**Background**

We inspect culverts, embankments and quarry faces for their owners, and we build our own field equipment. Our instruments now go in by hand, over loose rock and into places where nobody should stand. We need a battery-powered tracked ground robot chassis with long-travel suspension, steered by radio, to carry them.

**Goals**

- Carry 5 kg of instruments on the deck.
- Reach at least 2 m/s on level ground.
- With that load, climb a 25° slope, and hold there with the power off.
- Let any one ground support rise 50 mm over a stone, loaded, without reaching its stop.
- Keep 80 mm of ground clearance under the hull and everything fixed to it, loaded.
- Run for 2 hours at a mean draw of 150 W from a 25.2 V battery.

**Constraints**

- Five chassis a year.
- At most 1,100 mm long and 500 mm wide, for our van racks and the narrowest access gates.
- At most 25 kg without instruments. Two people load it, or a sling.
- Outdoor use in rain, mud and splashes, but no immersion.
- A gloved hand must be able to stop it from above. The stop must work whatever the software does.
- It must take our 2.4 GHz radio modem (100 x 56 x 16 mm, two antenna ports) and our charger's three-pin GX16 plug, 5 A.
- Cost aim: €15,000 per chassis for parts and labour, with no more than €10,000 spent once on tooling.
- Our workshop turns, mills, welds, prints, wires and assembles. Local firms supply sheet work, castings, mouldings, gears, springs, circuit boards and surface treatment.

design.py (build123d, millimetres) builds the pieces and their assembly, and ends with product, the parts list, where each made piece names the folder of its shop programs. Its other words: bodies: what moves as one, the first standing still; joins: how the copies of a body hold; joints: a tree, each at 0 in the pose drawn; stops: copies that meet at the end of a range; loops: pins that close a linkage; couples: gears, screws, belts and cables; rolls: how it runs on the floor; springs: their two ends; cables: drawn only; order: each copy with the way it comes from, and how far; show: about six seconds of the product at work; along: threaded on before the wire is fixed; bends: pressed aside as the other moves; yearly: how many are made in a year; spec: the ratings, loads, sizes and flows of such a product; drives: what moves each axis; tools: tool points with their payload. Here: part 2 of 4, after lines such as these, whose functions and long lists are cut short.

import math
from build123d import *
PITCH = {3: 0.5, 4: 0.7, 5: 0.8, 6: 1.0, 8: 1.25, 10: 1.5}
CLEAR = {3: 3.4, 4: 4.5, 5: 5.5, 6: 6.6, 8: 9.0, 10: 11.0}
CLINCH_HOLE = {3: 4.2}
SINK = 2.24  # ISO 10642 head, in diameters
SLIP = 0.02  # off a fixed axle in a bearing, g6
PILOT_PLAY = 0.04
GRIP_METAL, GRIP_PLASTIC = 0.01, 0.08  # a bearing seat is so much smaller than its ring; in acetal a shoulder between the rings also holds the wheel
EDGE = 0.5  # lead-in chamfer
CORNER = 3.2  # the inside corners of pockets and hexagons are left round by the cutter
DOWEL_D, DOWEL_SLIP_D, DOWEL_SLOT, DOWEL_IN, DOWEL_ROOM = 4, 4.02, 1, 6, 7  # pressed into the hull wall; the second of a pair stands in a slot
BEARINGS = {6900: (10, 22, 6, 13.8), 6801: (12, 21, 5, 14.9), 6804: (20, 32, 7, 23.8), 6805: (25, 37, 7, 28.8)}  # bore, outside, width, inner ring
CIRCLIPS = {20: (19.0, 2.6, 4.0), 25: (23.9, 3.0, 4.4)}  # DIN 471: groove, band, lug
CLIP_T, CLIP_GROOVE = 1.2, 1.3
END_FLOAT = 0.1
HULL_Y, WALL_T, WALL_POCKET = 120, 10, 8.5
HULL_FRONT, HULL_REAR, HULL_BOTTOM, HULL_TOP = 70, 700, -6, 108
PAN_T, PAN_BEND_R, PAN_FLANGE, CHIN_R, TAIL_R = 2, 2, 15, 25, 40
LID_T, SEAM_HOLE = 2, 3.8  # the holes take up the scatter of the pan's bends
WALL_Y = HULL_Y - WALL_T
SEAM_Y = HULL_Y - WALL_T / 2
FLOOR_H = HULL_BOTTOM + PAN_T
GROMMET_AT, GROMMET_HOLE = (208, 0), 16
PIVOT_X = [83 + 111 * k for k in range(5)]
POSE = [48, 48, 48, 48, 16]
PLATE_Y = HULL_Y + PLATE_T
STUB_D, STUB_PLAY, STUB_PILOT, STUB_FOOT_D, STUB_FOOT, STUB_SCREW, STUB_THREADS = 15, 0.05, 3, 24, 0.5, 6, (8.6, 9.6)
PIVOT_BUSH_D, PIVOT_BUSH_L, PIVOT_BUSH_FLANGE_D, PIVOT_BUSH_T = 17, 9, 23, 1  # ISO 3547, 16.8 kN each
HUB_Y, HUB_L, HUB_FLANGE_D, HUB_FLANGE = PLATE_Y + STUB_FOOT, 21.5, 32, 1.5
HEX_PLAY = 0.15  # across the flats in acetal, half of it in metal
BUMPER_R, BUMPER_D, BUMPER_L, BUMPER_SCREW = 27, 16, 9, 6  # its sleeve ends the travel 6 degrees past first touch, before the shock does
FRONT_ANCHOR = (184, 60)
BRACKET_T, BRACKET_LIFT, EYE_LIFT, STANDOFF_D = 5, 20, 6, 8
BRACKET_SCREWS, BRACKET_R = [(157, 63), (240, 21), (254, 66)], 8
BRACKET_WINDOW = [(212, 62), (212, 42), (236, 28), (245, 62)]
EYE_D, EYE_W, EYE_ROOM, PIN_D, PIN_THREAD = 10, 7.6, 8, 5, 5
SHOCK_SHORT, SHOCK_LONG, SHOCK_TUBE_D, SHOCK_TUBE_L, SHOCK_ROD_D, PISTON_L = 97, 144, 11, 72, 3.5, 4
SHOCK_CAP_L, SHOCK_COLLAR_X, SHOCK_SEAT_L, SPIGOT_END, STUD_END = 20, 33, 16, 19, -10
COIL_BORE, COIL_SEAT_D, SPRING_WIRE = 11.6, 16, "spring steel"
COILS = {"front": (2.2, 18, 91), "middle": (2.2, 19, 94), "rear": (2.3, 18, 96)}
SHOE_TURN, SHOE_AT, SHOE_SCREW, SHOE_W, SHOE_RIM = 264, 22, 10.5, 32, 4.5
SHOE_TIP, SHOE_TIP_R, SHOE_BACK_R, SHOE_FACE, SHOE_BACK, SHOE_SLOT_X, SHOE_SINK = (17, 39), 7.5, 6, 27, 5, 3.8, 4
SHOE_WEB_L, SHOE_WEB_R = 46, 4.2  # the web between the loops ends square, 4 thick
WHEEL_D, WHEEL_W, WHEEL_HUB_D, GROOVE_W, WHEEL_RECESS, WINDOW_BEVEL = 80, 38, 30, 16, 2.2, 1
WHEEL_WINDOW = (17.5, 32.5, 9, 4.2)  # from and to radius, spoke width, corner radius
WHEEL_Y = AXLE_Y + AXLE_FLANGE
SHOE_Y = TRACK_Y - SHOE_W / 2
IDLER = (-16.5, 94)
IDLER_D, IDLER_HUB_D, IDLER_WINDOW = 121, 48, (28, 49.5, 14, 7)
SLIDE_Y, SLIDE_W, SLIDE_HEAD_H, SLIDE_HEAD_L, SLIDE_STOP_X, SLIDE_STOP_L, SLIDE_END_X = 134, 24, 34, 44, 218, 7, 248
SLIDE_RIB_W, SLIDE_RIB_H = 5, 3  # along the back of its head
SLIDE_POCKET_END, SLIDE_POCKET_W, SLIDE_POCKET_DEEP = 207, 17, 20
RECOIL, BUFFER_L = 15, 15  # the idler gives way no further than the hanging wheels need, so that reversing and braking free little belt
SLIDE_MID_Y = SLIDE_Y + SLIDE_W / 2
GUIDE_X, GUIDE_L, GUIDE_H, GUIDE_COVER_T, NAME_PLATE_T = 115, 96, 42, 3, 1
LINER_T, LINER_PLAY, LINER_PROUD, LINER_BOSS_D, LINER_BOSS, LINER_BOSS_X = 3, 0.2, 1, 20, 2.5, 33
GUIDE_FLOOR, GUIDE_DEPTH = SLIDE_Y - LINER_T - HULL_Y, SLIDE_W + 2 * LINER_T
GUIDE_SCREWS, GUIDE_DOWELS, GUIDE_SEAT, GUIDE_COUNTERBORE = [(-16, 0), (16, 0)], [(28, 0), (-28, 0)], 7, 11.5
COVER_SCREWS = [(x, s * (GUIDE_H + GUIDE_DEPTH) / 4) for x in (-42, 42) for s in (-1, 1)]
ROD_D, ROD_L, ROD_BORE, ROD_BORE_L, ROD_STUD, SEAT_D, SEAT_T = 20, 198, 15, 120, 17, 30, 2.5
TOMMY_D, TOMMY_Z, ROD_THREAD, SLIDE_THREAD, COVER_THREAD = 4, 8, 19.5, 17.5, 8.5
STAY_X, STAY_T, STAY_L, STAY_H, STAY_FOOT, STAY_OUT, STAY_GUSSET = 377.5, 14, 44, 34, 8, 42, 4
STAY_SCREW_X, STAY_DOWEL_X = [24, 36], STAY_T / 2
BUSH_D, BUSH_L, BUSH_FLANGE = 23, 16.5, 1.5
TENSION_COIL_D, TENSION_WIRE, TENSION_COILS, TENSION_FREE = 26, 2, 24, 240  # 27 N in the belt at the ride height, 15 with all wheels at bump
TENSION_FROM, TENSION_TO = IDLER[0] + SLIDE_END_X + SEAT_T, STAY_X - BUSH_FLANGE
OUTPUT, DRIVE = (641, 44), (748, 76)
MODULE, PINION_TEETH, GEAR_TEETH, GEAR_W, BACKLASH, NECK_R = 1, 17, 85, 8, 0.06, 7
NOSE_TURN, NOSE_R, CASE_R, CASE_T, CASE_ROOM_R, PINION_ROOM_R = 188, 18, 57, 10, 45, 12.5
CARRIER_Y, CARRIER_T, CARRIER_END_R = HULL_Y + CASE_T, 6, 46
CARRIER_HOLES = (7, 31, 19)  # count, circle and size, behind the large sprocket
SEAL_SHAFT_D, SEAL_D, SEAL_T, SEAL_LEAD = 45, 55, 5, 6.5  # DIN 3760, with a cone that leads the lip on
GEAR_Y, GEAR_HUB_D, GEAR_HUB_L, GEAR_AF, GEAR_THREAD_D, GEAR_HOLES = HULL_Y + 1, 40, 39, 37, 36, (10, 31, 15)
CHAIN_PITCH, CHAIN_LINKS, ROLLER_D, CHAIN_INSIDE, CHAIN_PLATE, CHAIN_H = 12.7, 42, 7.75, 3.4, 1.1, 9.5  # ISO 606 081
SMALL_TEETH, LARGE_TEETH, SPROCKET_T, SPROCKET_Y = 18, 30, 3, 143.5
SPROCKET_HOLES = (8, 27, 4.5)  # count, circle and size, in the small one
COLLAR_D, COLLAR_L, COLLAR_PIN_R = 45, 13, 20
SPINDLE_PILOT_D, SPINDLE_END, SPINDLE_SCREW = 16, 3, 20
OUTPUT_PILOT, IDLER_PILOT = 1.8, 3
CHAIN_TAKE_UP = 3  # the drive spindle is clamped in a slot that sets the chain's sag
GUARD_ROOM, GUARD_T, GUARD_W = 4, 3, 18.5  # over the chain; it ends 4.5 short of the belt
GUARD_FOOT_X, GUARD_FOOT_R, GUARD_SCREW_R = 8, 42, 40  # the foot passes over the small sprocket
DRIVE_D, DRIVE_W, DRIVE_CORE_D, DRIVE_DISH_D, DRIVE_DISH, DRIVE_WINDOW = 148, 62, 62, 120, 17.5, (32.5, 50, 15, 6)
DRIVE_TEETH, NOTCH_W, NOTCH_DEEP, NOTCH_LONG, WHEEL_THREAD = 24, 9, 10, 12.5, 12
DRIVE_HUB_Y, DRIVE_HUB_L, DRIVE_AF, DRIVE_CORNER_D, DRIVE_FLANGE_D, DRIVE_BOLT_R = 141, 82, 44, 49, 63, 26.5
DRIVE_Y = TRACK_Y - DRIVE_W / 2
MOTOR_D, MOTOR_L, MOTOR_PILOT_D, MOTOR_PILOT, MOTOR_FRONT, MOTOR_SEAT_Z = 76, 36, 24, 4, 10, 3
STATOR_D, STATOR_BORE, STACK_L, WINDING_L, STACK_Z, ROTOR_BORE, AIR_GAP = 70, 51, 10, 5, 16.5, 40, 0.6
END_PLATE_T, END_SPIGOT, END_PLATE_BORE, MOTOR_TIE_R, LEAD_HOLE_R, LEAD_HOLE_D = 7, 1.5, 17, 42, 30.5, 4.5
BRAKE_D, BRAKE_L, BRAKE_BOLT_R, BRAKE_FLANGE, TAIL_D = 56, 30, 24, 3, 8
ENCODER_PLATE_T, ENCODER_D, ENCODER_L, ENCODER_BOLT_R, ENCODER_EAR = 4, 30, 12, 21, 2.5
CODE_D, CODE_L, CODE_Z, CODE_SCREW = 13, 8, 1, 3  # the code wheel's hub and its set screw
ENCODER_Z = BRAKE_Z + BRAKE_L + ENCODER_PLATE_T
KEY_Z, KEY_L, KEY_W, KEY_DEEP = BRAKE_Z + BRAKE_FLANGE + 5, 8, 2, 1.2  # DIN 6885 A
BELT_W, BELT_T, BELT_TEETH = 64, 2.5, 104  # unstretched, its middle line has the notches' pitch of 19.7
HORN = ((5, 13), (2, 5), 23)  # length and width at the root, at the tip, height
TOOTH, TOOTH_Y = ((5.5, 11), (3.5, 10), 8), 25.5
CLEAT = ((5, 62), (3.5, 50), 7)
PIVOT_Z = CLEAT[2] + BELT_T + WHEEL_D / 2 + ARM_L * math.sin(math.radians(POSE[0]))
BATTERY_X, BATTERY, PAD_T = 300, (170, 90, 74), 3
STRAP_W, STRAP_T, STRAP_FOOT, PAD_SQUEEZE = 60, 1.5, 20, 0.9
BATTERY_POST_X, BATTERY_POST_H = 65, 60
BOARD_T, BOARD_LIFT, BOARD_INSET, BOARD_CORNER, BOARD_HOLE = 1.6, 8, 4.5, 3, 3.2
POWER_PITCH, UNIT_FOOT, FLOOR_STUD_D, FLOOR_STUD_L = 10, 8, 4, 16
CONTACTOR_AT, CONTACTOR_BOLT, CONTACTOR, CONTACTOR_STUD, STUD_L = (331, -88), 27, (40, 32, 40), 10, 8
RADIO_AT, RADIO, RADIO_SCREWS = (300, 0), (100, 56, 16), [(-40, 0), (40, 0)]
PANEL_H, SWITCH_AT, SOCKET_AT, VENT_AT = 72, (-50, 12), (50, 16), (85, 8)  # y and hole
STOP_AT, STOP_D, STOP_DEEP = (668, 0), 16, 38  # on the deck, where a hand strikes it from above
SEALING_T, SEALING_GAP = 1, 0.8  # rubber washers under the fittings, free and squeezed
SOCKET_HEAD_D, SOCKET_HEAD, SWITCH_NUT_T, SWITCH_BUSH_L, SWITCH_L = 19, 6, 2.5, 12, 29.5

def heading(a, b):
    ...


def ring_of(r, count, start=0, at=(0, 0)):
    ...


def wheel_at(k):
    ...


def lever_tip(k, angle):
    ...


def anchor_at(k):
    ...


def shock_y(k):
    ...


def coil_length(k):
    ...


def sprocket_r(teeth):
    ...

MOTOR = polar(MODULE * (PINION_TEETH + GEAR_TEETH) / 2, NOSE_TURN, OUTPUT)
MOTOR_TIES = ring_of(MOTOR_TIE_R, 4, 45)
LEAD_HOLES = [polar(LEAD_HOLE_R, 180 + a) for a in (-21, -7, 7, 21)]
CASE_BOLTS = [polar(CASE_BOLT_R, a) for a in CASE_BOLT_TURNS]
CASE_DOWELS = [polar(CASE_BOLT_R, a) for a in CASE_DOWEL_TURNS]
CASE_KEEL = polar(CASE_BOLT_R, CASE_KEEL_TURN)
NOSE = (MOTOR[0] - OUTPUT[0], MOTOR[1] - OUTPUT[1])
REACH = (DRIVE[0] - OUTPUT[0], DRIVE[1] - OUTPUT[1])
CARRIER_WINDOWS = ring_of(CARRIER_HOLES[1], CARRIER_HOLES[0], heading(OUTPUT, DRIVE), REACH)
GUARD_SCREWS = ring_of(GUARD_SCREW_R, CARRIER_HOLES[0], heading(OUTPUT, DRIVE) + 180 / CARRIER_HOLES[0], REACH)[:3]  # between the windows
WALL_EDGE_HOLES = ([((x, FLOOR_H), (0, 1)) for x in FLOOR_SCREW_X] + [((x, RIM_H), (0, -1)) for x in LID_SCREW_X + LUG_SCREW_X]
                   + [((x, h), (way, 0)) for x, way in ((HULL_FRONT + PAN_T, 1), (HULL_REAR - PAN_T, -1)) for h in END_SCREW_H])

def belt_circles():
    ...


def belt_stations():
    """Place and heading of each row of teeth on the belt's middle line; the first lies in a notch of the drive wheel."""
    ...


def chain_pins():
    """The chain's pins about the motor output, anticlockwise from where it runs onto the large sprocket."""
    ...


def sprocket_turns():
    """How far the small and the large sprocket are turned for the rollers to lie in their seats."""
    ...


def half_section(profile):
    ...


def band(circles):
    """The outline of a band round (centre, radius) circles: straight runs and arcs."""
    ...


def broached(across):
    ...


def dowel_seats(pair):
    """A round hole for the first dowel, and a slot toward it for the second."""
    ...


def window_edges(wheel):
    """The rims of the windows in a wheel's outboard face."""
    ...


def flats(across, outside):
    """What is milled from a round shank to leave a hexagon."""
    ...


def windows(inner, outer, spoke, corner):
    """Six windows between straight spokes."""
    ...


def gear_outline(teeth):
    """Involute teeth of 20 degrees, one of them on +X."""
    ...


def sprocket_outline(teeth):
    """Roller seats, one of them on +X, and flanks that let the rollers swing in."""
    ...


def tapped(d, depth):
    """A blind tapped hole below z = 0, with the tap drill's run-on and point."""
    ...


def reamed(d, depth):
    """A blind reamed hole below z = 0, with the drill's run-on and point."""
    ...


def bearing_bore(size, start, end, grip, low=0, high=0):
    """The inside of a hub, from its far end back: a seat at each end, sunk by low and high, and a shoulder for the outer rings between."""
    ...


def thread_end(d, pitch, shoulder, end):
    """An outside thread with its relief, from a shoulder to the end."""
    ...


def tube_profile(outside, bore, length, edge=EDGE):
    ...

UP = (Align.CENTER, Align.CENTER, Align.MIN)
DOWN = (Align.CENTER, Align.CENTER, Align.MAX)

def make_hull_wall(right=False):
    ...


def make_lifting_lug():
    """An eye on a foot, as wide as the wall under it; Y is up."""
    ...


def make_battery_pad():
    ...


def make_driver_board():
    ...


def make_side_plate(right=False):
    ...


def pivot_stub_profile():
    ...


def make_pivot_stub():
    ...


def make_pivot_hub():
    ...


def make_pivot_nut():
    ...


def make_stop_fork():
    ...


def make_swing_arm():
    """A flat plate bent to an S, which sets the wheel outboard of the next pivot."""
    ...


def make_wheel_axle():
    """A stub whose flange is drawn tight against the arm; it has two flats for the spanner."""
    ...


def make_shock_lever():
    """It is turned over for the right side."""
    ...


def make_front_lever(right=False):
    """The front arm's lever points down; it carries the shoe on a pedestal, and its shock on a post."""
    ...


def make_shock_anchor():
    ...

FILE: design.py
def make_front_bracket():
    with BuildPart() as bracket:
        with BuildSketch():
            add(band([(p, BRACKET_R) for p in BRACKET_SCREWS]))
            with BuildSketch(mode=Mode.SUBTRACT) as window:
                Polygon(*BRACKET_WINDOW, align=None)
                fillet(window.vertices(), 5)
        extrude(amount=BRACKET_T)
        with Locations(*BRACKET_SCREWS):
            Hole(CLEAR[4] / 2)
        with Locations(FRONT_ANCHOR):
            Hole(2)
    return bracket.part


def shoe_outline(inset):
    tips = [(SHOE_TIP[0], s * SHOE_TIP[1]) for s in (-1, 1)]
    back = [((0, s * SHOE_SCREW), SHOE_BACK_R) for s in (1, -1)]
    if inset:
        back = [((SHOE_BACK + CORNER, s * (SHOE_SCREW + 3)), CORNER) for s in (1, -1)]
    tip_r, face_r = max(SHOE_TIP_R - inset, CORNER), 60
    return band([(tips[0], tip_r), ((SHOE_FACE - face_r, 0), face_r - inset), (tips[1], tip_r), *back])


def make_front_shoe():
    """Two open loops that back the belt, with a slot for its horns between them."""
    with BuildPart() as shoe:
        extrude(shoe_outline(0), SHOE_W)
        extrude(shoe_outline(SHOE_RIM), SHOE_W, mode=Mode.SUBTRACT)
        with Locations((SHOE_SLOT_X, 0, SHOE_W / 2)):
            Box(SHOE_FACE, 3 * SHOE_TIP[1], GROOVE_W, align=(Align.MIN, Align.CENTER, Align.CENTER), mode=Mode.SUBTRACT)
        with BuildSketch(Plane.YZ):
            with Locations(*[(s * (SHOE_WEB_L + SHOE_TIP[1]) / 2, SHOE_W / 2) for s in (-1, 1)]):
                RectangleRounded(SHOE_TIP[1], GROOVE_W, SHOE_WEB_R)
        extrude(amount=SHOE_BACK_R, both=True, mode=Mode.SUBTRACT)
        with Locations(*[(0, s * SHOE_SCREW, SHOE_W) for s in (-1, 1)]):
            CounterBoreHole(CLEAR[4] / 2, 3.75, SHOE_SINK)
    return shoe.part


def twin_disc_profile(d, width, core_d):
    """The outside of a wheel with a groove for the belt's horns."""
    low, high = (width - GROOVE_W) / 2, (width + GROOVE_W) / 2
    return [(d / 2, 0, 1.5), (d / 2, low), (core_d / 2, low), (core_d / 2, high), (d / 2, high), (d / 2, width, 1.5)]


def road_wheel_profile():
    return twin_disc_profile(WHEEL_D, WHEEL_W, WHEEL_HUB_D) + bearing_bore(6900, 0, WHEEL_W, GRIP_PLASTIC, high=WHEEL_RECESS)


def make_road_wheel():
    with BuildPart() as wheel:
        revolve(half_section(road_wheel_profile()), Axis.Z)
        extrude(windows(*WHEEL_WINDOW), WHEEL_W, mode=Mode.SUBTRACT)
        chamfer(window_edges(wheel), WINDOW_BEVEL)
    return wheel.part


def make_coil(outside, wire, length):
    with BuildPart() as coil:
        Cylinder(outside / 2, length, align=UP)
        Hole(outside / 2 - wire)
    return coil.part


def make_shock_spring(kind, k):
    wire = COILS[kind][0]
    return make_coil(COIL_BORE + 2 * wire, wire, coil_length(k))


# ================================================================ idler and its slide
def idler_profile():
    return twin_disc_profile(IDLER_D, WHEEL_W, IDLER_HUB_D) + bearing_bore(6805, 0, WHEEL_W, GRIP_PLASTIC)


def make_idler():
    with BuildPart() as idler:
        revolve(half_section(idler_profile()), Axis.Z)
        extrude(windows(*IDLER_WINDOW), WHEEL_W, mode=Mode.SUBTRACT)
        chamfer(window_edges(idler), WINDOW_BEVEL)
    return idler.part


def spindle_profile(size, pilot, foot_d, shoulder, span, bore, floor, hole):
    """A fixed hollow spindle that seats on z = 0: pilot, foot, shoulder, journal for two bearings, circlip groove."""
    d, _, _, ring = BEARINGS[size]
    r, clip, groove = (d - SLIP) / 2, shoulder + span, CIRCLIPS[d][0] / 2
    pin, end = (SPINDLE_PILOT_D - PILOT_PLAY) / 2, clip + CLIP_GROOVE + SPINDLE_END - 1
    foot = [(foot_d / 2, 0), (foot_d / 2, 3), (ring / 2 - 0.2, 3)] if foot_d else [(ring / 2 - 0.2, 0)]
    return [(hole / 2, -pilot), (pin, -pilot, EDGE), (pin, 0), *foot, (ring / 2 - 0.2, shoulder), (r, shoulder), (r, clip), (groove, clip), (groove, clip + CLIP_GROOVE),
            (r, clip + CLIP_GROOVE), (r, end, EDGE), (bore / 2, end), (bore / 2, floor), (hole / 2, floor)]


IDLER_SCREW_Z, OUTPUT_SCREW_Z, OUTPUT_SHOULDER = 5, 10, 1.5
OUTPUT_SPAN = GEAR_HUB_L - 1
DRIVE_SPAN = DRIVE_HUB_L - 1


def idler_spindle_profile():
    return spindle_profile(6805, IDLER_PILOT, 0, WHEEL_Y - SLIDE_Y - SLIDE_W, WHEEL_W, 18, IDLER_SCREW_Z, CLEAR[8])


def make_idler_spindle():
    with BuildPart() as spindle:
        revolve(half_section(idler_spindle_profile()), Axis.Z)
    return spindle.part


def make_idler_slide():
    """A square bar with a head for the spindle. Its collar ends the stroke forward; rearward, the end of its pocket meets the buffer in the guide."""
    start = GUIDE_X - BUMPER_D / 2 - RECOIL - IDLER[0]
    with BuildPart() as slide:
        with BuildSketch():
            with Locations((SLIDE_END_X / 2, 0)):
                RectangleRounded(SLIDE_END_X, SLIDE_W, EDGE)
            RectangleRounded(SLIDE_HEAD_L, SLIDE_HEAD_H, 2)
            with Locations((SLIDE_STOP_X + SLIDE_STOP_L / 2, 0)):
                RectangleRounded(SLIDE_STOP_L, SLIDE_HEAD_H, EDGE)
            for x, way in ((SLIDE_HEAD_L / 2, 1), (SLIDE_STOP_X, -1), (SLIDE_STOP_X + SLIDE_STOP_L, 1)):  # corner reliefs
                with Locations(*[(x + way * 4.2, s * (SLIDE_W / 2 + 1.5)) for s in (-1, 1)]):
                    Circle(4.2, mode=Mode.SUBTRACT)
        extrude(amount=SLIDE_W)
        with BuildSketch():
            with Locations(*[(0, s * (SLIDE_HEAD_H - SLIDE_RIB_W) / 2) for s in (-1, 1)]):
                RectangleRounded(SLIDE_HEAD_L, SLIDE_RIB_W, 2)
        extrude(amount=-SLIDE_RIB_H)
        with BuildSketch():
            with Locations(((start + SLIDE_POCKET_END) / 2, 0)):
                SlotOverall(SLIDE_POCKET_END - start, SLIDE_POCKET_W)
        extrude(amount=SLIDE_POCKET_DEEP, mode=Mode.SUBTRACT)
        with Locations((0, 0, SLIDE_W)):
            Hole(SPINDLE_PILOT_D / 2, IDLER_PILOT + 0.2)
            add(tapped(8, SLIDE_THREAD), mode=Mode.SUBTRACT)
        with Locations(Plane((SLIDE_END_X, 0, SLIDE_W / 2), z_dir=(1, 0, 0))):
            add(tapped(10, ROD_THREAD), mode=Mode.SUBTRACT)
    return slide.part


def make_guide_block():
    top = GUIDE_FLOOR + GUIDE_DEPTH
    with BuildPart() as block:
        Box(GUIDE_L, GUIDE_H, top, align=UP)
        with Locations((0, 0, top)):
            Box(GUIDE_L, GUIDE_DEPTH, GUIDE_DEPTH, align=DOWN, mode=Mode.SUBTRACT)
        with Locations(*[(s * LINER_BOSS_X, 0, GUIDE_FLOOR) for s in (-1, 1)]):
            Hole(LINER_BOSS_D / 2, LINER_BOSS + 0.5)
        with Locations(*[(*p, GUIDE_FLOOR) for p in GUIDE_SCREWS]):
            CounterBoreHole(CLEAR[6] / 2, GUIDE_COUNTERBORE / 2, GUIDE_FLOOR - GUIDE_SEAT)
        Hole(BUMPER_SCREW / 2)
        extrude(dowel_seats(GUIDE_DOWELS), GUIDE_FLOOR, mode=Mode.SUBTRACT)
        with Locations(*[(*p, top) for p in COVER_SCREWS]):
            add(tapped(3, COVER_THREAD), mode=Mode.SUBTRACT)
    return block.part


def make_guide_liner():
    """Half of the slide's bearing; two round plugs hold it in the block or the cover."""
    with BuildPart() as liner:
        Box(GUIDE_L + 2 * LINER_PROUD, GUIDE_DEPTH - 0.1, GUIDE_DEPTH / 2 - 0.2, align=UP)
        with Locations((0, 0, LINER_T - LINER_PLAY / 2)):
            Box(2 * GUIDE_L, SLIDE_W + LINER_PLAY, GUIDE_DEPTH, align=UP, mode=Mode.SUBTRACT)
        with Locations(*[(s * LINER_BOSS_X, 0) for s in (-1, 1)]):
            Cylinder(LINER_BOSS_D / 2 - 0.15, LINER_BOSS, align=DOWN)
        Hole(BUMPER_D / 2 + 1)  # round the buffer
    return liner.part


def make_guide_cover():
    with BuildPart() as cover:
        Box(GUIDE_L, GUIDE_H, GUIDE_COVER_T, align=UP)
        with Locations(*[(s * LINER_BOSS_X, 0) for s in (-1, 1)]):
            Hole(LINER_BOSS_D / 2)
        with Locations(*[(*p, GUIDE_COVER_T) for p in COVER_SCREWS]):
            CounterSinkHole(CLEAR[3] / 2, SINK * 3 / 2, counter_sink_angle=90)
    return cover.part


def make_name_plate():
    with BuildPart() as plate:
        with BuildSketch():
            RectangleRounded(GUIDE_L, GUIDE_H, 1)
        extrude(amount=NAME_PLATE_T)
    return plate.part


def spring_rod_profile():
    r, end = ROD_D / 2 - 0.15, ROD_L + ROD_STUD
    return [(ROD_BORE / 2, 0), (r, 0, 1), (r, ROD_L, EDGE), *thread_end(10, PITCH[10], ROD_L, end), (0, end), (0, ROD_BORE_L + 0.3 * ROD_BORE), (ROD_BORE / 2, ROD_BORE_L)]


def make_spring_rod():
    with BuildPart() as rod:
        revolve(half_section(spring_rod_profile()), Axis.Z)
        with Locations(Plane.XZ * Pos(0, TOMMY_Z)):
            Hole(TOMMY_D / 2)  # for a tommy bar
    return rod.part


def make_spring_bracket():
    with BuildPart() as bracket:
        with BuildSketch(Plane.XZ):
            Polygon((0, 0), (STAY_L, 0), (STAY_L, STAY_FOOT), (STAY_T, STAY_OUT), (0, STAY_OUT), align=None)
        extrude(amount=STAY_H / 2, both=True)
        with BuildSketch(Plane.XY.offset(STAY_FOOT)):
            with Locations((STAY_T + STAY_L / 2, 0)):
                RectangleRounded(STAY_L, STAY_H - 2 * STAY_GUSSET, 5.5)
        extrude(amount=STAY_OUT, mode=Mode.SUBTRACT)
        with Locations(Plane((0, 0, SLIDE_MID_Y - HULL_Y), z_dir=(1, 0, 0))):
            Hole(BUSH_D / 2)
        with Locations(*[(x, 0) for x in STAY_SCREW_X]):
            Hole(CLEAR[4] / 2)
        with Locations(Pos(STAY_DOWEL_X, 0) * Rot(180, 0, 0)):
            add(reamed(DOWEL_SLIP_D, DOWEL_ROOM), mode=Mode.SUBTRACT)
    return bracket.part


def make_tension_spring():
    return make_coil(TENSION_COIL_D, TENSION_WIRE, TENSION_TO - TENSION_FROM)


# ================================================================ drive; the motor's pieces have z running inboard from the hull wall
def motor_housing_profile():
    seat, r = BEARINGS[6804][1] / 2, MOTOR_D / 2
    pilot, stator = (MOTOR_PILOT_D - PILOT_PLAY) / 2, STATOR_D / 2 + 0.025
    return [(10.5, -MOTOR_PILOT), (pilot, -MOTOR_PILOT, 0.3), (pilot, 0), (r, 0, EDGE), (r, MOTOR_L, EDGE), (stator, MOTOR_L, EDGE), (stator, STACK_Z), (stator - 1.2, STACK_Z),
            (stator - 1.2, MOTOR_FRONT), (seat, MOTOR_FRONT, EDGE), (seat, MOTOR_SEAT_Z), (14.5, MOTOR_SEAT_Z), (14.5, MOTOR_SEAT_Z - 0.7), (10.5, MOTOR_SEAT_Z - 0.7)]


def make_motor_housing():
    with BuildPart() as housing:
        revolve(half_section(motor_housing_profile()), Axis.Z)
    return housing.part


def make_motor_end_plate():
    _, seat, width, _ = BEARINGS[6801]
    with BuildPart() as plate:
        with BuildSketch() as outline:
            Circle(MOTOR_D / 2)
            with Locations(*MOTOR_TIES):
                Circle(5.5)
            fillet([v for v in outline.vertices() if min(abs(v.X), abs(v.Y)) > 10 and math.hypot(v.X, v.Y) < MOTOR_D / 2 + 0.1], 5.5)
        extrude(amount=END_PLATE_T)
        Cylinder(STATOR_D / 2, END_SPIGOT, align=DOWN)
        Hole(seat / 2, width + END_FLOAT)
        Hole(END_PLATE_BORE / 2)
        for points, d in ((MOTOR_TIES, CLEAR[4]), (ring_of(BRAKE_BOLT_R, 3), 3), (LEAD_HOLES, LEAD_HOLE_D)):
            with Locations(*points):
                Hole(d / 2)
    return plate.part


PINION_Z = WALL_Y - GEAR_Y - GEAR_W - 0.5
ROTOR_Z = STACK_Z - 2


def rotor_shaft_profile():
    tip, neck, pinion_end, tail = MODULE * (PINION_TEETH + 2) / 2, NECK_R, PINION_Z + GEAR_W + 1, (TAIL_D - SLIP) / 2
    front, rear, seat = (BEARINGS[6804][0] + GRIP_METAL) / 2, (BEARINGS[6801][0] + GRIP_METAL) / 2, ROTOR_BORE / 2 - 0.02
    rotor_end, rear_end, end = ROTOR_Z + STACK_L + 4, MOTOR_L + BEARINGS[6801][2], ENCODER_Z + ENCODER_L - 3
    return [(0, PINION_Z), (tip, PINION_Z), (tip, pinion_end), (neck, pinion_end), (neck, MOTOR_SEAT_Z - 0.5), (front, MOTOR_SEAT_Z - 0.5, EDGE), (front, MOTOR_FRONT),
            (11.7, MOTOR_FRONT), (11.7, ROTOR_Z - 2), (22, ROTOR_Z - 2), (22, ROTOR_Z), (seat, ROTOR_Z), (seat, rotor_end - 3, EDGE), (7.2, rotor_end - 3), (7.2, MOTOR_L),
            (rear, MOTOR_L), (rear, rear_end + 0.5, EDGE), (tail, rear_end + 0.5), (tail, end, EDGE), (0, end)]


def make_rotor_shaft():
    with BuildPart() as shaft:
        revolve(half_section(rotor_shaft_profile()), Axis.Z)
        with Locations((0, 0, PINION_Z)):
            Cylinder(PINION_ROOM_R, GEAR_W + 1, align=UP, mode=Mode.SUBTRACT)
        extrude(Plane.XY.offset(PINION_Z) * gear_outline(PINION_TEETH), GEAR_W + 1, dir=(0, 0, 1))
        with BuildSketch(Plane.YZ.offset(TAIL_D / 2 - KEY_DEEP)):
            with Locations((0, KEY_Z)):
                SlotOverall(KEY_L + 0.2, KEY_W, rotation=90)
        extrude(amount=TAIL_D, mode=Mode.SUBTRACT)
    return shaft.part


def make_encoder_plate():
    with BuildPart() as plate:
        Cylinder(BRAKE_D / 2 + 1, ENCODER_PLATE_T, align=UP)
        Hole(CODE_D / 2 + 0.5)
        for points, d in ((ring_of(BRAKE_BOLT_R, 3), CLEAR[3]), (ring_of(ENCODER_BOLT_R, 2, 90), 3)):
            with Locations(*points):
                Hole(d / 2)
    return plate.part


GEAR_SEAT_Z = SPROCKET_Y - GEAR_Y
GEAR_HEX_END = GEAR_SEAT_Z + SPROCKET_T - 0.3


def output_gear_profile():
    tip, land, hub = MODULE * (GEAR_TEETH + 2) / 2, SEAL_SHAFT_D / 2, GEAR_HUB_D / 2
    return [(tip, 0), (tip, GEAR_W), (land, GEAR_W), (land, GEAR_SEAT_Z - SEAL_LEAD), (hub, GEAR_SEAT_Z), (hub, GEAR_HEX_END, EDGE),
            *thread_end(GEAR_THREAD_D, 1, GEAR_HEX_END, GEAR_HUB_L), *bearing_bore(6804, 0, GEAR_HUB_L, GRIP_METAL, low=0.5, high=0.5)]


def make_output_gear():
    count, circle, d = GEAR_HOLES
    with BuildPart() as gear:
        revolve(half_section(output_gear_profile()), Axis.Z)
        with BuildSketch():
            Circle(CASE_ROOM_R)
            add(gear_outline(GEAR_TEETH), mode=Mode.SUBTRACT)
        extrude(amount=GEAR_W, mode=Mode.SUBTRACT)
        extrude(Plane.XY.offset(GEAR_SEAT_Z) * flats(GEAR_AF, SEAL_D), GEAR_HUB_L, mode=Mode.SUBTRACT)
        with Locations(*ring_of(circle, count)):
            Hole(d / 2)
    return gear.part


def output_spindle_profile():
    return spindle_profile(6804, OUTPUT_PILOT, 0, OUTPUT_SHOULDER, OUTPUT_SPAN, 14, OUTPUT_SCREW_Z, CLEAR[8])


def make_output_spindle():
    with BuildPart() as spindle:
        revolve(half_section(output_spindle_profile()), Axis.Z)
    return spindle.part


def make_gear_case():
    with BuildPart() as case:
        with BuildSketch():
            add(band([((0, 0), CASE_R), (NOSE, NOSE_R)]))
            Circle(CASE_ROOM_R, mode=Mode.SUBTRACT)
            with Locations(NOSE):
                Circle(PINION_ROOM_R, mode=Mode.SUBTRACT)
        extrude(amount=CASE_T)
        with Locations(*CASE_BOLTS, *CASE_DOWELS):
            Hole(CLEAR[4] / 2)
        with Locations(CASE_KEEL):
            Hole(2)
    return case.part


def make_carrier_plate():
    """Closes the gear case, holds its seal, and carries the drive wheel's spindle."""
    with BuildPart() as plate:
        extrude(band([(NOSE, NOSE_R), ((0, 0), CASE_R), (REACH, CARRIER_END_R), ((0, 0), CASE_R)]), CARRIER_T)
        Hole(SEAL_D / 2)
        chamfer(plate.edges().filter_by(GeomType.CIRCLE).filter_by(lambda e: abs(e.radius - SEAL_D / 2) < 0.01), EDGE)
        extrude(dowel_seats(CASE_DOWELS), CARRIER_T, mode=Mode.SUBTRACT)
        with Locations(*CARRIER_WINDOWS):
            Hole(CARRIER_HOLES[2] / 2)
        with BuildSketch():
            with Locations(REACH):
                SlotCenterToCenter(CHAIN_TAKE_UP, SPINDLE_PILOT_D, rotation=heading(OUTPUT, DRIVE))
        extrude(amount=CARRIER_T, mode=Mode.SUBTRACT)
        with Locations(*GUARD_SCREWS):
            Hole(2)
        with Locations(*CASE_BOLTS, CASE_KEEL):
            Hole(CLEAR[4] / 2)
    return plate.part


def make_chain_guard(right=False):
    """A hood over the chain's upper half: a foot on the carrier plate, a roof, and a cheek outboard of the small sprocket."""
    small, large = [sprocket_r(teeth) + CHAIN_H / 2 + GUARD_ROOM for teeth in (SMALL_TEETH, LARGE_TEETH)]
    with BuildSketch() as outline:
        add(band([((0, 0), small + GUARD_T), (REACH, large + GUARD_T)]))
        Rectangle(6 * large, 3 * large, align=(Align.CENTER, Align.MIN), mode=Mode.INTERSECT)
    with BuildPart() as guard:
        with BuildSketch():
            add(outline.sketch)
            with Locations((GUARD_FOOT_X, 0)):
                Rectangle(3 * large, 6 * large, align=(Align.MIN, Align.CENTER), mode=Mode.INTERSECT)
            Circle(GUARD_FOOT_R, mode=Mode.SUBTRACT)
            with Locations(REACH):
                Circle(GUARD_SCREW_R - 6, mode=Mode.SUBTRACT)
            with Locations(*CASE_BOLTS):
                Circle(5, mode=Mode.SUBTRACT)  # round the carrier screws' heads
            with Locations(*GUARD_SCREWS):
                Circle(CLEAR[4] / 2, mode=Mode.SUBTRACT)
        extrude(amount=GUARD_T)
        with BuildSketch(Plane.XY.offset(GUARD_T)):
            add(outline.sketch)
            add(band([((0, 0), small), (REACH, large)]), mode=Mode.SUBTRACT)
        extrude(amount=GUARD_W - 2 * GUARD_T)
        with BuildSketch(Plane.XY.offset(GUARD_W - GUARD_T)):
            add(outline.sketch)
            Circle(COLLAR_D / 2 + GUARD_ROOM, mode=Mode.SUBTRACT)
            with Locations(REACH):
                Circle(large, mode=Mode.SUBTRACT)  # the large sprocket goes in here with its wheel
        extrude(amount=GUARD_T)
        if right:
            mirror(about=Plane.XZ, mode=Mode.REPLACE)
    return guard.part


def make_small_sprocket():
    with BuildPart() as sprocket:
        extrude(sprocket_outline(SMALL_TEETH), SPROCKET_T, dir=(0, 0, 1))
        with BuildSketch():
            Circle(GEAR_HUB_D / 2 + 0.3)
            RegularPolygon((GEAR_AF + HEX_PLAY / 2) / 2, 6, major_radius=False, mode=Mode.INTERSECT)
        extrude(amount=SPROCKET_T, mode=Mode.SUBTRACT)
        with Locations(*ring_of(SPROCKET_HOLES[1], SPROCKET_HOLES[0])):
            Hole(SPROCKET_HOLES[2] / 2)
    return sprocket.part


def sprocket_nut_profile():
    return tube_profile(COLLAR_D, GEAR_THREAD_D, COLLAR_L, 1)


def make_sprocket_nut():
    with BuildPart() as nut:
        revolve(half_section(sprocket_nut_profile()), Axis.Z)
        with Locations(*ring_of(COLLAR_PIN_R, 2)):
            Hole(1)  # for a pin spanner
    return nut.part


def make_large_sprocket():
    with BuildPart() as sprocket:
        extrude(sprocket_outline(LARGE_TEETH), SPROCKET_T, dir=(0, 0, 1))
        Hole(DRIVE_AF / 2)
        extrude(windows(34, 50, 10, 5), SPROCKET_T, mode=Mode.SUBTRACT)
        with Locations(*ring_of(DRIVE_BOLT_R, 6, 30)):
            Hole(CLEAR[4] / 2)
    return sprocket.part


DRIVE_FLANGE_Z = (SPROCKET_Y + SPROCKET_T - DRIVE_HUB_Y, DRIVE_Y - DRIVE_HUB_Y)


def drive_hub_profile():
    (low, high), pilot = DRIVE_FLANGE_Z, (DRIVE_AF - PILOT_PLAY) / 2
    return [(pilot, 0, EDGE), (pilot, low), (DRIVE_FLANGE_D / 2, low, EDGE), (DRIVE_FLANGE_D / 2, high, EDGE), (DRIVE_CORNER_D / 2, high), (DRIVE_CORNER_D / 2, DRIVE_HUB_L, 1),
            *bearing_bore(6805, 0, DRIVE_HUB_L, GRIP_METAL, high=1)]


def make_drive_hub():
    with BuildPart() as hub:
        revolve(half_section(drive_hub_profile()), Axis.Z)
        extrude(Plane.XY.offset(DRIVE_FLANGE_Z[1]) * flats(DRIVE_AF, DRIVE_FLANGE_D), DRIVE_HUB_L, mode=Mode.SUBTRACT)
        for start, d in ((30, 4), (90, CLEAR[4])):  # three screws hold the sprocket, three pass on to the wheel
            with Locations(*ring_of(DRIVE_BOLT_R, 3, start)):
                Hole(d / 2)
    return hub.part


def drive_spindle_profile():
    return spindle_profile(6805, CARRIER_T - 0.3, 34, DRIVE_HUB_Y - CARRIER_Y - CARRIER_T, DRIVE_SPAN, 18, 12, 8)


def make_drive_spindle():
    with BuildPart() as spindle:
        revolve(half_section(drive_spindle_profile()), Axis.Z)
    return spindle.part


def drive_wheel_profile():
    return twin_disc_profile(DRIVE_D, DRIVE_W, DRIVE_CORE_D) + [(20, DRIVE_W), (20, 0)]


def make_drive_wheel():
    with BuildPart() as wheel:
        revolve(half_section(drive_wheel_profile()), Axis.Z)
        for face in (Plane.XY.offset(DRIVE_W), Plane(origin=(0, 0, 0), x_dir=(1, 0, 0), z_dir=(0, 0, -1))):
            with BuildSketch(face):
                Circle(DRIVE_DISH_D / 2)
                Circle(DRIVE_CORE_D / 2, mode=Mode.SUBTRACT)
            extrude(amount=-DRIVE_DISH, mode=Mode.SUBTRACT)
            chamfer(wheel.edges().filter_by(GeomType.CIRCLE).filter_by(lambda e: abs(e.radius - DRIVE_DISH_D / 2) + abs(e.center().Z - face.origin.Z) < 0.01), WINDOW_BEVEL)
            with BuildSketch(face):
                with PolarLocations(DRIVE_D / 2, DRIVE_TEETH):
                    SlotOverall(2 * NOTCH_DEEP, NOTCH_W)
            extrude(amount=-NOTCH_LONG, mode=Mode.SUBTRACT)
        extrude(Rot(0, 0, 30) * windows(*DRIVE_WINDOW), DRIVE_W, mode=Mode.SUBTRACT)
        with BuildSketch() as bore:
            RegularPolygon((DRIVE_AF + HEX_PLAY) / 2, 6, major_radius=False)
            fillet(bore.vertices(), 4.2)
        extrude(amount=DRIVE_W, mode=Mode.SUBTRACT)
        with Locations(*[Pos(*p) * Rot(180, 0, 0) for p in ring_of(DRIVE_BOLT_R, 3, 90)]):
            add(tapped(4, WHEEL_THREAD), mode=Mode.SUBTRACT)
    return wheel.part


# ================================================================ belt
def belt_tooth(root, tip, height):
    """A tapered block that stands on the belt's face and points along +Y, its foot sunk in the band."""
    with BuildPart() as tooth:
        for size, y in ((root, BELT_T / 2 - 0.6), (tip, BELT_T / 2 + height)):
            with BuildSketch(Plane.XZ.offset(-y)):
                Rectangle(*size)
        loft(ruled=True)
    return tooth.part


def belt_band(grow):
    return band([(centre, r + grow) for centre, r in belt_circles()])


def make_track_belt():
    """One endless moulding: a row of drive lugs along each edge, guide horns between them, cleats outside."""
    rows = [Location(at, way) for at, way in belt_stations()]
    with BuildPart() as belt:
        with BuildSketch():
            add(belt_band(BELT_T / 2))
            add(belt_band(-BELT_T / 2), mode=Mode.SUBTRACT)
        extrude(amount=BELT_W / 2, both=True)
        horn, lug, cleat = belt_tooth(*HORN), belt_tooth(*TOOTH), belt_tooth(*CLEAT)
        with Locations(*rows):
            add(horn)
            with Locations((0, 0, -TOOTH_Y), (0, 0, TOOTH_Y)):
                add(lug)
        with Locations(*[row * Rot(0, 0, 180) for row in rows[::2]]):
            add(cleat)
    return belt.part


# ================================================================ standard parts and bought units
def make_screw(head, d, length):
    """ISO 4762 (cap), ISO 7380 (button, flanged), ISO 10642 (sunk) or a tapping screw (pan)."""
    r = d / 2
    crown = {"cap": [(0.75 * d + 0.5, 0), (0.75 * d + 0.5, d), (0, d)],
             "button": [(min(0.95 * d, 5.25), 0), (min(0.95 * d, 5.25), 0.1 * d), (0.8 * d, 0.3 * d), (0.4 * d, 0.55 * d), (0, 0.55 * d)],
             "flanged": [(1.18 * d, 0), (1.18 * d, 0.2 * d), (0.87 * d, 0.2 * d), (0.4 * d, 0.55 * d), (0, 0.55 * d)],
             "pan": [(0.95 * d, 0), (0.95 * d, 0.4 * d), (0.5 * d, 0.75 * d), (0, 0.75 * d)],
             "sunk": [(SINK * r, 0), (0, 0)]}[head]
    with BuildPart() as screw:
        revolve(half_section([(0, -length), (r, -length, 0.1 * d), (r, -(SINK - 1) * r if head == "sunk" else 0), *crown]), Axis.Z)
        with BuildSketch(Plane.XY.offset(crown[-1][1])):
            RegularPolygon(0.3 * d, 6, major_radius=False)
        extrude(amount=-0.4 * d, mode=Mode.SUBTRACT)
    return screw.part


def make_shoulder_screw(d, length, thread, reach):
    head, high = 1.6 * d + 0.5, 0.5 * d + 1.5
    with BuildPart() as screw:
        revolve(half_section([(0, -reach), (thread / 2, -reach, 0.4), (thread / 2, 0), ((d - SLIP) / 2, 0), ((d - SLIP) / 2, length), (head / 2, length),
                              (head / 2, length + high, EDGE), (0, length + high)]), Axis.Z)
        with BuildSketch(Plane.XY.offset(length + high)):
            RegularPolygon(d / 4, 6, major_radius=False)
        extrude(amount=-0.6 * high, mode=Mode.SUBTRACT)
    return screw.part


def make_ring(outside, bore, length):
    """A washer, a spacer, a bumper or a dowel."""
    with BuildPart() as ring:
        Cylinder(outside / 2, length, align=UP)
        if bore:
            Hole(bore / 2)
    return ring.part


def make_turned(profile):
    with BuildPart() as part:
        revolve(half_section(profile), Axis.Z)
    return part.part


def make_nut(d, across, length):
    with BuildPart() as nut:
        with BuildSketch():
            RegularPolygon(across / 2, 6, major_radius=False)
            Circle(d / 2, mode=Mode.SUBTRACT)
        extrude(amount=length)
    return nut.part


def make_clinch_nut(d):
    shank, body, high = CLINCH_HOLE[d] / 2, 1.05 * d, d / 2
    return make_turned([(d / 2, -0.9), (shank, -0.9), (shank, 0), (body, 0), (body, high), (d / 2, high)])


def make_bearing(size):
    """The inner ring and the outer ring with its seals."""
    bore, outside, width, inner = BEARINGS[size]
    lip, r = inner / 2 + 0.1, outside / 2
    land = r - (outside - bore) / 8
    return make_ring(inner, bore, width), make_turned([(lip, 0.3), (land, 0.3), (land, 0), (r, 0), (r, width), (land, width), (land, width - 0.3), (lip, width - 0.3)])


def make_circlip(d):
    groove, wide, lug = CIRCLIPS[d]
    with BuildPart() as clip:
        with BuildSketch():
            Circle(groove / 2 + wide - 0.6)
            with Locations((groove / 2, 0)):
                RectangleRounded(2 * lug - 1, 12, 1.5)
            Circle(groove / 2, mode=Mode.SUBTRACT)
            Rectangle(d, 4, align=(Align.MIN, Align.CENTER), mode=Mode.SUBTRACT)
            with Locations((groove / 2 + 1.4, -4), (groove / 2 + 1.4, 4)):
                Circle(0.9, mode=Mode.SUBTRACT)
        extrude(amount=CLIP_T)
    return clip.part


def along_x(profile):
    """A half section about the X axis, from (x, r) points."""
    with BuildSketch() as section:
        Polygon(*profile, align=None)
    return section.sketch


def shock_eye():
    with BuildPart() as eye:
        Sphere(EYE_D / 2 + 0.3, rotation=(0, 0, 90))
        Box(2 * EYE_D, 2 * EYE_D, EYE_W, mode=Mode.INTERSECT)
    return eye.part


def make_shock_cap():
    with BuildPart() as cap:
        add(shock_eye())
        revolve(along_x([(3, 0), (3, 3), (8.5, 3), (9.5, 6.5), (14, 6.5), (14, 5.5), (15, 5.5), (15, 7.5), (SHOCK_CAP_L, 7.5), (SHOCK_CAP_L, 0)]), Axis.X)
        Hole(PIN_D / 2 + 0.02)
    return cap.part


def make_shock_body():
    """The cylinder, with the threaded collar that sets the spring's preload."""
    r, gland = SHOCK_TUBE_D / 2, SHOCK_CAP_L + PISTON_L + SHOCK_LONG - SHOCK_SHORT
    with BuildPart() as body:
        revolve(along_x([(SHOCK_CAP_L, r + 1), (SHOCK_CAP_L, r - 1), (gland, r - 1), (gland, SHOCK_ROD_D / 2 + 0.03), (SHOCK_TUBE_L, SHOCK_ROD_D / 2 + 0.03), (SHOCK_TUBE_L, r),
                         (SHOCK_COLLAR_X, r), (SHOCK_COLLAR_X, COIL_SEAT_D / 2), (SHOCK_COLLAR_X - 3, COIL_SEAT_D / 2), (SHOCK_COLLAR_X - 3, r + 1)]), Axis.X)
    return body.part


def make_shock_rod():
    """From the piston to the stud, with the origin at the eye."""
    tip, piston, rod = SHOCK_CAP_L - SHOCK_SHORT, SHOCK_TUBE_D / 2 - 1.03, SHOCK_ROD_D / 2
    with BuildPart() as part:
        revolve(along_x([(STUD_END, 0), (STUD_END, 1.5), (-SPIGOT_END, 1.5), (-SPIGOT_END, rod), (tip + PISTON_L, rod), (tip + PISTON_L, piston), (tip, piston), (tip, 0)]), Axis.X)
    return part.part

def make_shock_end():
    """The eye that screws onto the rod, with the seat and the spigot that the spring's last coil is pushed onto."""
    spigot = COIL_BORE / 2 + 0.04
    with BuildPart() as end:
        add(shock_eye())
        revolve(along_x([(-3, 0), (-3, 3), (2 - SHOCK_SEAT_L, 3), (2 - SHOCK_SEAT_L, COIL_SEAT_D / 2), (-SHOCK_SEAT_L, COIL_SEAT_D / 2), (-SHOCK_SEAT_L, spigot), (0.5 - SPIGOT_END, spigot),
                         (-SPIGOT_END, spigot - 0.5), (-SPIGOT_END, 1.5), (STUD_END + 1, 1.5), (STUD_END + 1, 0)]), Axis.X)
        Hole(PIN_D / 2 + 0.02)
    return end.part


def make_stator():
    bore, r, top = STATOR_BORE / 2, STATOR_D / 2, STACK_L + WINDING_L
    with BuildPart() as stator:
        revolve(half_section([(bore, 0), (bore + 1.3, 0), (bore + 1.3, -WINDING_L, 1.5), (r - 2, -WINDING_L, 1.5), (r - 2, 0), (r, 0), (r, STACK_L), (r - 2, STACK_L),
                              (r - 2, top, 1.5), (bore + 1.3, top, 1.5), (bore + 1.3, STACK_L), (bore, STACK_L)]), Axis.Z)
        for z in (-WINDING_L, top):
            with Locations((0, 0, z)):
                with PolarLocations((bore + r) / 2, 18):
                    Box(r - bore, 1, 1.5 * WINDING_L, mode=Mode.SUBTRACT)  # between the coils
        with BuildSketch(Plane.XY.offset(top)):  # the Hall sensors' board
            Circle(r - 3)
            Circle(bore + 0.4, mode=Mode.SUBTRACT)
            Rectangle(STATOR_D, STATOR_D, align=(Align.MIN, Align.CENTER), mode=Mode.SUBTRACT)
        extrude(amount=1.2)
    return stator.part


def make_rotor():
    r = STATOR_BORE / 2 - AIR_GAP
    with BuildPart() as rotor:
        Cylinder(r, STACK_L + 4, align=UP)
        Hole(ROTOR_BORE / 2)
        with PolarLocations(r, 20):
            Box(5, 0.5, STACK_L + 4, align=UP, mode=Mode.SUBTRACT)  # between the magnets
    return rotor.part


def make_brake_body():
    with BuildPart() as body:
        Cylinder(BRAKE_D / 2, BRAKE_L, align=UP)
        with Locations((0, 0, BRAKE_FLANGE)):
            Cylinder(BRAKE_D / 2, 5, align=UP, mode=Mode.SUBTRACT)  # room for the disc
        with Locations(*ring_of(BRAKE_BOLT_R, 3)):
            Cylinder(2.75, BRAKE_L, align=UP)
            Hole(1.6)
        Hole(7.5)
    return body.part


def make_brake_disc():
    with BuildPart() as disc:
        with Locations((0, 0, 0.15)):
            Cylinder(20, 4.7, align=UP)  # released, with its running gap on each side
        Cylinder(7, 10, align=UP)
        Hole(TAIL_D / 2)
        Box(TAIL_D / 2 + 1, KEY_W + 2 * SLIP, 10, align=(Align.MIN, Align.CENTER, Align.MIN), mode=Mode.SUBTRACT)
    return disc.part


def make_key():
    with BuildPart() as key:
        with BuildSketch(Plane.YZ):
            SlotOverall(KEY_L, KEY_W + SLIP, rotation=90)  # tight in the shaft
        extrude(amount=KEY_W)
    return key.part


def make_encoder_body():
    with BuildPart() as body:
        with BuildSketch():
            SlotCenterToCenter(2 * ENCODER_BOLT_R, 8, rotation=90)
        extrude(amount=ENCODER_EAR)
        Cylinder(ENCODER_D / 2, ENCODER_L, align=UP)
        Box(ENCODER_D / 2 + 6, 15, ENCODER_L, align=(Align.MAX, Align.CENTER, Align.MIN))  # its socket
        Cylinder(CODE_D / 2 + 1.5, ENCODER_L - 1.5, align=UP, mode=Mode.SUBTRACT)
        with Locations(*ring_of(ENCODER_BOLT_R, 2, 90)):
            Hole(1.6)
    return body.part


def make_code_wheel():
    with BuildPart() as wheel:
        add(make_ring(CODE_D, TAIL_D, CODE_L))
        with Locations(Plane.YZ * Pos(0, CODE_L / 2)):
            Cylinder(CODE_SCREW / 2, CODE_D, align=UP, mode=Mode.SUBTRACT)
    return wheel.part


def make_set_screw(d, length):
    """ISO 4026, from its top face down."""
    with BuildPart() as screw:
        revolve(half_section([(0, -length), (d / 2, -length, d / 6), (d / 2, 0), (0, 0)]), Axis.Z)
        extrude(broached(d / 2), -0.4 * d, mode=Mode.SUBTRACT)
    return screw.part


def make_chain():
    pins = chain_pins()
    with BuildPart() as chain:
        for k, (a, b) in enumerate(zip(pins, pins[1:] + pins[:1])):
            inside = CHAIN_INSIDE / 2 + (CHAIN_PLATE + 0.1) * (k % 2)
            with BuildSketch(Plane.XY.offset(inside), Plane.XY.offset(-inside - CHAIN_PLATE)):
                with Locations(Location(((a[0] + b[0]) / 2, (a[1] + b[1]) / 2), heading(a, b))):
                    SlotCenterToCenter(math.dist(a, b), CHAIN_H)
        extrude(amount=CHAIN_PLATE)
        with Locations(*pins):
            Cylinder(ROLLER_D / 2, CHAIN_INSIDE + 0.2)
            Cylinder(1.8, CHAIN_INSIDE + 4 * CHAIN_PLATE + 1.6)
    return chain.part


def make_shaft_seal():
    lip, r = SEAL_SHAFT_D / 2, SEAL_D / 2
    return make_turned([(lip, 1), (lip + 2, 0), (lip + 2.5, SEAL_T - 1.2), (r - 1.5, SEAL_T - 1.2), (r - 1.5, 0), (r, 0), (r, SEAL_T), (lip + 1, SEAL_T), (lip + 1, 2.5), (lip, 1.5)])


def make_pivot_bush():
    """The flange's underside is z = 0."""
    bore, r, flange = STUB_D / 2, PIVOT_BUSH_D / 2, PIVOT_BUSH_FLANGE_D / 2
    return make_turned([(bore, PIVOT_BUSH_T - PIVOT_BUSH_L), (r, PIVOT_BUSH_T - PIVOT_BUSH_L, 0.3), (r, 0), (flange, 0), (flange, PIVOT_BUSH_T), (bore, PIVOT_BUSH_T, EDGE)])


def make_rod_bush():
    with BuildPart() as bush:
        with Locations((0, 0, BUSH_FLANGE - BUSH_L)):
            Cylinder(BUSH_D / 2, BUSH_L, align=UP)
        chamfer(bush.edges().filter_by(GeomType.CIRCLE).sort_by(Axis.Z)[0], 1.2, 1.2 * math.tan(math.radians(30)), reference=bush.faces().filter_by(GeomType.CYLINDER)[0])
        Cylinder(SEAT_D / 2, BUSH_FLANGE, align=UP)
        Hole(ROD_D / 2)
        rims = bush.edges().filter_by(GeomType.CIRCLE).group_by(Axis.Z)[-1].sort_by(SortBy.RADIUS)
        chamfer(rims[0], 0.3 * BUSH_FLANGE)
        fillet(rims[-1], 0.2 * BUSH_FLANGE)
    return bush.part


def make_antenna(path, root_d, tip_d, joint=0):
    """A bulkhead stud, a knuckle and a whip through three (x, z) points, with a ferrule where two lengths join."""
    with BuildPart() as antenna:
        revolve(half_section([(0, -8), (3, -8), (3, 0), (6.5, 0), (6.5, 6), (5, 8), (5, path[0][1]), (0, path[0][1])]), Axis.Z)
        with Locations((0, 0, path[0][1])):
            Sphere(5.6)
        spine = Edge.make_spline([Vector(x, 0, z) for x, z in path])
        for f in (0, 0.25, 0.5, 0.75, 1):
            with BuildSketch(Plane(spine @ f, x_dir=(0, 1, 0), z_dir=spine % f)):
                Circle((root_d + f * (tip_d - root_d)) / 2)
        loft()
        if joint:
            with Locations(Plane(spine @ joint, z_dir=spine % joint)):
                Cylinder((root_d + joint * (tip_d - root_d)) / 2 + 0.4, 3)
    return antenna.part


def make_battery():
    with BuildPart() as pack:
        Box(*BATTERY, align=UP)
        fillet(pack.edges(), 4)
        with Locations(*[(u * BATTERY_POST_X, v * BATTERY[1] / 2, BATTERY_POST_H) for u, v in ((-1, -1), (1, -1), (1, 1))]):
            Box(18, 16, 10)  # plus, minus, and the charge and temperature socket
    return pack.part


def make_power_unit(bolt, body, stud):
    """A fuse holder or a contactor: a foot with two holes, a body, and two studs."""
    with BuildPart() as unit:
        Box(2 * bolt + 10, body[1], UNIT_FOOT, align=UP)
        Box(*body, align=UP)
        fillet(unit.edges().filter_by(Axis.Z), 2)
        with Locations((-stud, 0), (stud, 0)):
            Cylinder(2.5, body[2] + STUD_L, align=UP)
        with Locations((-bolt, 0), (bolt, 0)):
            Hole(CLEAR[4] / 2)
    return unit.part


def make_cable_clip():
    with BuildPart() as clip:
        Box(16, 26, 1.5, align=UP)
        Box(8, 23, 16, align=UP)
        with Locations((0, 0, 1.5)):
            Box(8, 20, 13, align=UP, mode=Mode.SUBTRACT)
    return clip.part


def make_radio():
    with BuildPart() as radio:
        Box(*RADIO, align=UP)
        fillet(radio.edges().filter_by(Axis.Z), 3)
        with Locations(*RADIO_SCREWS):
            Hole(1.5, 7)
    return radio.part


def make_stop_button():
    r = STOP_D / 2
    return make_turned([(0, -STOP_DEEP), (r - 0.5, -STOP_DEEP), (r - 0.5, -12), (r, -12), (r, 0), (10, 0), (10, 5), (6, 5), (6, 13), (15, 13), (15, 22), (10, 27), (0, 27)])


def make_main_switch():
    """Fitted from inside; z = 0 is the inner face of the squeezed seal behind the panel."""
    with BuildPart() as switch:
        Box(19, 29, 20, align=DOWN)
        Cylinder(SWITCH_AT[1] / 2, SWITCH_BUSH_L, align=UP)
        Cone(2, 3, SWITCH_L, align=UP)
    return switch.part


def make_switch_boot():
    """It is stretched over the switch's bush, above the nut; z as for the switch."""
    r, foot = SWITCH_AT[1] / 2 - 0.3, PAN_T + SEALING_GAP + SWITCH_NUT_T
    return make_turned([(r, foot), (r + 1.5, foot), (r + 1.5, SWITCH_BUSH_L + 2), (4.3, SWITCH_BUSH_L + 7), (4.3, SWITCH_L + 1.5, 1), (0, SWITCH_L + 1.5),
                        (0, SWITCH_L + 0.5), (3.3, SWITCH_L + 0.5), (3.3, SWITCH_BUSH_L + 6), (r, SWITCH_BUSH_L + 1.5)])


def make_socket_cap():
    """It is pushed over the socket's head; z as for the socket."""
    r = SOCKET_HEAD_D / 2 - 0.2
    return make_turned([(r, 1, 0.3), (r + 1.7, 1), (r + 1.7, SOCKET_HEAD + 2, 1), (0, SOCKET_HEAD + 2), (0, SOCKET_HEAD), (r, SOCKET_HEAD)])


def make_panel_fitting(d, head, high, deep):
    """The charging socket or the vent: a head outside, a thread through the panel."""
    return make_turned([(0, -deep), (d / 2, -deep), (d / 2, 0), (head / 2, 0), (head / 2, high, 0.8), (d / 3, high), (d / 3, 1), (0, 1)])


def make_grommet():
    with BuildPart() as grommet:
        with Locations((0, 0, 1), (0, 0, -LID_T - 1)):
            Cylinder(10.5, 2)
        fillet(grommet.edges(), 0.8)
        Cylinder(GROMMET_HOLE / 2, LID_T, align=DOWN)
        Hole(6)
        fillet(grommet.edges().filter_by(GeomType.CIRCLE).filter_by(lambda e: abs(e.radius - 6) < 0.01), 0.4)
    return grommet.part


# ================================================================ assembly
SIDES = (-1, 1)  # left, right
SIDE_NAME = {-1: "left", 1: "right"}
STATIONS = [(s, k) for s in SIDES for k in range(5)]
TRAILING = [(s, k) for s, k in STATIONS if k]
OVER = Rot(180, 0, 0)
SMALL_TURN, LARGE_TURN = sprocket_turns()
ROTOR_TURN = (NOSE_TURN - 180) - (SMALL_TURN - NOSE_TURN + 180) * GEAR_TEETH / PINION_TEETH


def flank(s, at, y, turn=0):
    """On side s at (x, h), y from the middle plane, Z outboard: the right side is the left one's mirror image."""
    return Pos(at[0], s * y, PIVOT_Z + at[1]) * Rot(-90 * s, 0, 0) * Rot(0, 0, -s * turn)


def plate(s, at, y, thick):
    """A flat piece that is turned over for the right side."""
    return Pos(at[0], s * y + thick * (s > 0), PIVOT_Z + at[1]) * Rot(90, 0, 0)


def deck(at, h):
    return Pos(*at, PIVOT_Z + h)


def stern(at, z=0):
    return Pos(HULL_REAR + z, at[0], PIVOT_Z + PANEL_H) * Rot(0, 90, 0)


def motor(s, z, turn=0):
    return flank(s, MOTOR, WALL_Y - z, turn) * OVER


def pivot(s, k, y, turn=0):
    return flank(s, (PIVOT_X[k], 0), y, turn)


def shock(s, k, at):
    return flank(s, at, shock_y(k), heading(anchor_at(k), lever_tip(k, POSE[k])))


def shoe(s):
    return pivot(s, 0, SHOE_Y, SHOE_TURN - POSE[0]) * Pos(SHOE_AT, 0)


def guide(s, y):
    return flank(s, (GUIDE_X, IDLER[1]), y)


def rod_line(s, x, way):
    return Pos(x, s * SLIDE_MID_Y, PIVOT_Z + IDLER[1]) * Rot(0, 90 * way, 0)


def hub(s, y):
    return flank(s, DRIVE, y, LARGE_TURN)


def edge_screw(s, at, way):
    return Plane((at[0] - way[0] * PAN_T, s * SEAM_Y, PIVOT_Z + at[1] - way[1] * PAN_T), z_dir=(-way[0], 0, -way[1])).location


PAN_SCREWS = [(s, at, way) for s in SIDES for at, way in WALL_EDGE_HOLES if way[1] >= 0]
PIVOT_BUSHES = [place for s, k in STATIONS for place in (pivot(s, k, HUB_Y + PIVOT_BUSH_T) * OVER, pivot(s, k, HUB_Y + HUB_L))]
WHEEL_BEARINGS = [flank(s, wheel_at(k), y) for s, k in STATIONS for y in (WHEEL_Y, WHEEL_Y + WHEEL_W - WHEEL_RECESS - BEARINGS[6900][2])]
IDLER_BEARINGS = [flank(s, IDLER, y) for s in SIDES for y in (WHEEL_Y, WHEEL_Y + WHEEL_W - BEARINGS[6805][2])]
DRIVE_BEARINGS = [flank(s, DRIVE, y) for s in SIDES for y in (DRIVE_HUB_Y, DRIVE_HUB_Y + DRIVE_SPAN - BEARINGS[6805][2])]
OUTPUT_BEARINGS = [flank(s, OUTPUT, HULL_Y + OUTPUT_SHOULDER + y) for s in SIDES for y in (0, OUTPUT_SPAN - BEARINGS[6804][2])]
STUB_END_Y = PLATE_Y + pivot_stub_profile()[-1][1]
COVER_Y = HULL_Y + GUIDE_FLOOR + GUIDE_DEPTH
BATTERY_H = FLOOR_H + PAD_T - PAD_SQUEEZE
BOARD_H = HULL_BOTTOM + BOARD_LIFT

if __name__ == "__main__":
    button = {size: make_screw("button", *size) for size in ((3, 6), (3, 8), (3, 10), (3, 12), (4, 8), (4, 12), (4, 16), (4, 25), (4, 30), (6, 10), (6, 16), (6, 25))}
    ring = {size: make_bearing(size) for size in BEARINGS}
    wall, side_plate, front_lever, chain_guard = ([make(right) for right in (False, True)]
                                                  for make in (make_hull_wall, make_side_plate, make_front_lever, make_chain_guard))
    lug, pad, driver = make_lifting_lug(), make_battery_pad(), make_driver_board()
    stub, pivot_hub, pivot_nut, fork, arm = make_pivot_stub(), make_pivot_hub(), make_pivot_nut(), make_stop_fork(), make_swing_arm()
    lever, anchor, bracket, front_shoe, wheel = make_shock_lever(), make_shock_anchor(), make_front_bracket(), make_front_shoe(), make_road_wheel()
    cap, body, rod, rod_end = make_shock_cap(), make_shock_body(), make_shock_rod(), make_shock_end()
    coil = {k: make_shock_spring(kind, k) for kind, k in zip(COILS, (0, 1, 4))}
    idler, idler_spindle, slide, block, liner = make_idler(), make_idler_spindle(), make_idler_slide(), make_guide_block(), make_guide_liner()
    cover, name_plate, spring_rod, stay, tension = make_guide_cover(), make_name_plate(), make_spring_rod(), make_spring_bracket(), make_tension_spring()
    housing, end_plate, shaft, stator, rotor = make_motor_housing(), make_motor_end_plate(), make_rotor_shaft(), make_stator(), make_rotor()
    brake, disc, key, encoder_plate, encoder = make_brake_body(), make_brake_disc(), make_key(), make_encoder_plate(), make_encoder_body()
    gear, output_spindle, case, carrier, seal = make_output_gear(), make_output_spindle(), make_gear_case(), make_carrier_plate(), make_shaft_seal()
    small, collar, large, chain, belt = make_small_sprocket(), make_sprocket_nut(), make_large_sprocket(), make_chain(), make_track_belt()
    drive_hub, drive_spindle, drive_wheel = make_drive_hub(), make_drive_spindle(), make_drive_wheel()
    pin, axle, axle_screw, pivot_bush = make_shoulder_screw(PIN_D, EYE_ROOM, 4, PIN_THREAD), make_wheel_axle(), make_screw("flanged", 5, 10), make_pivot_bush()
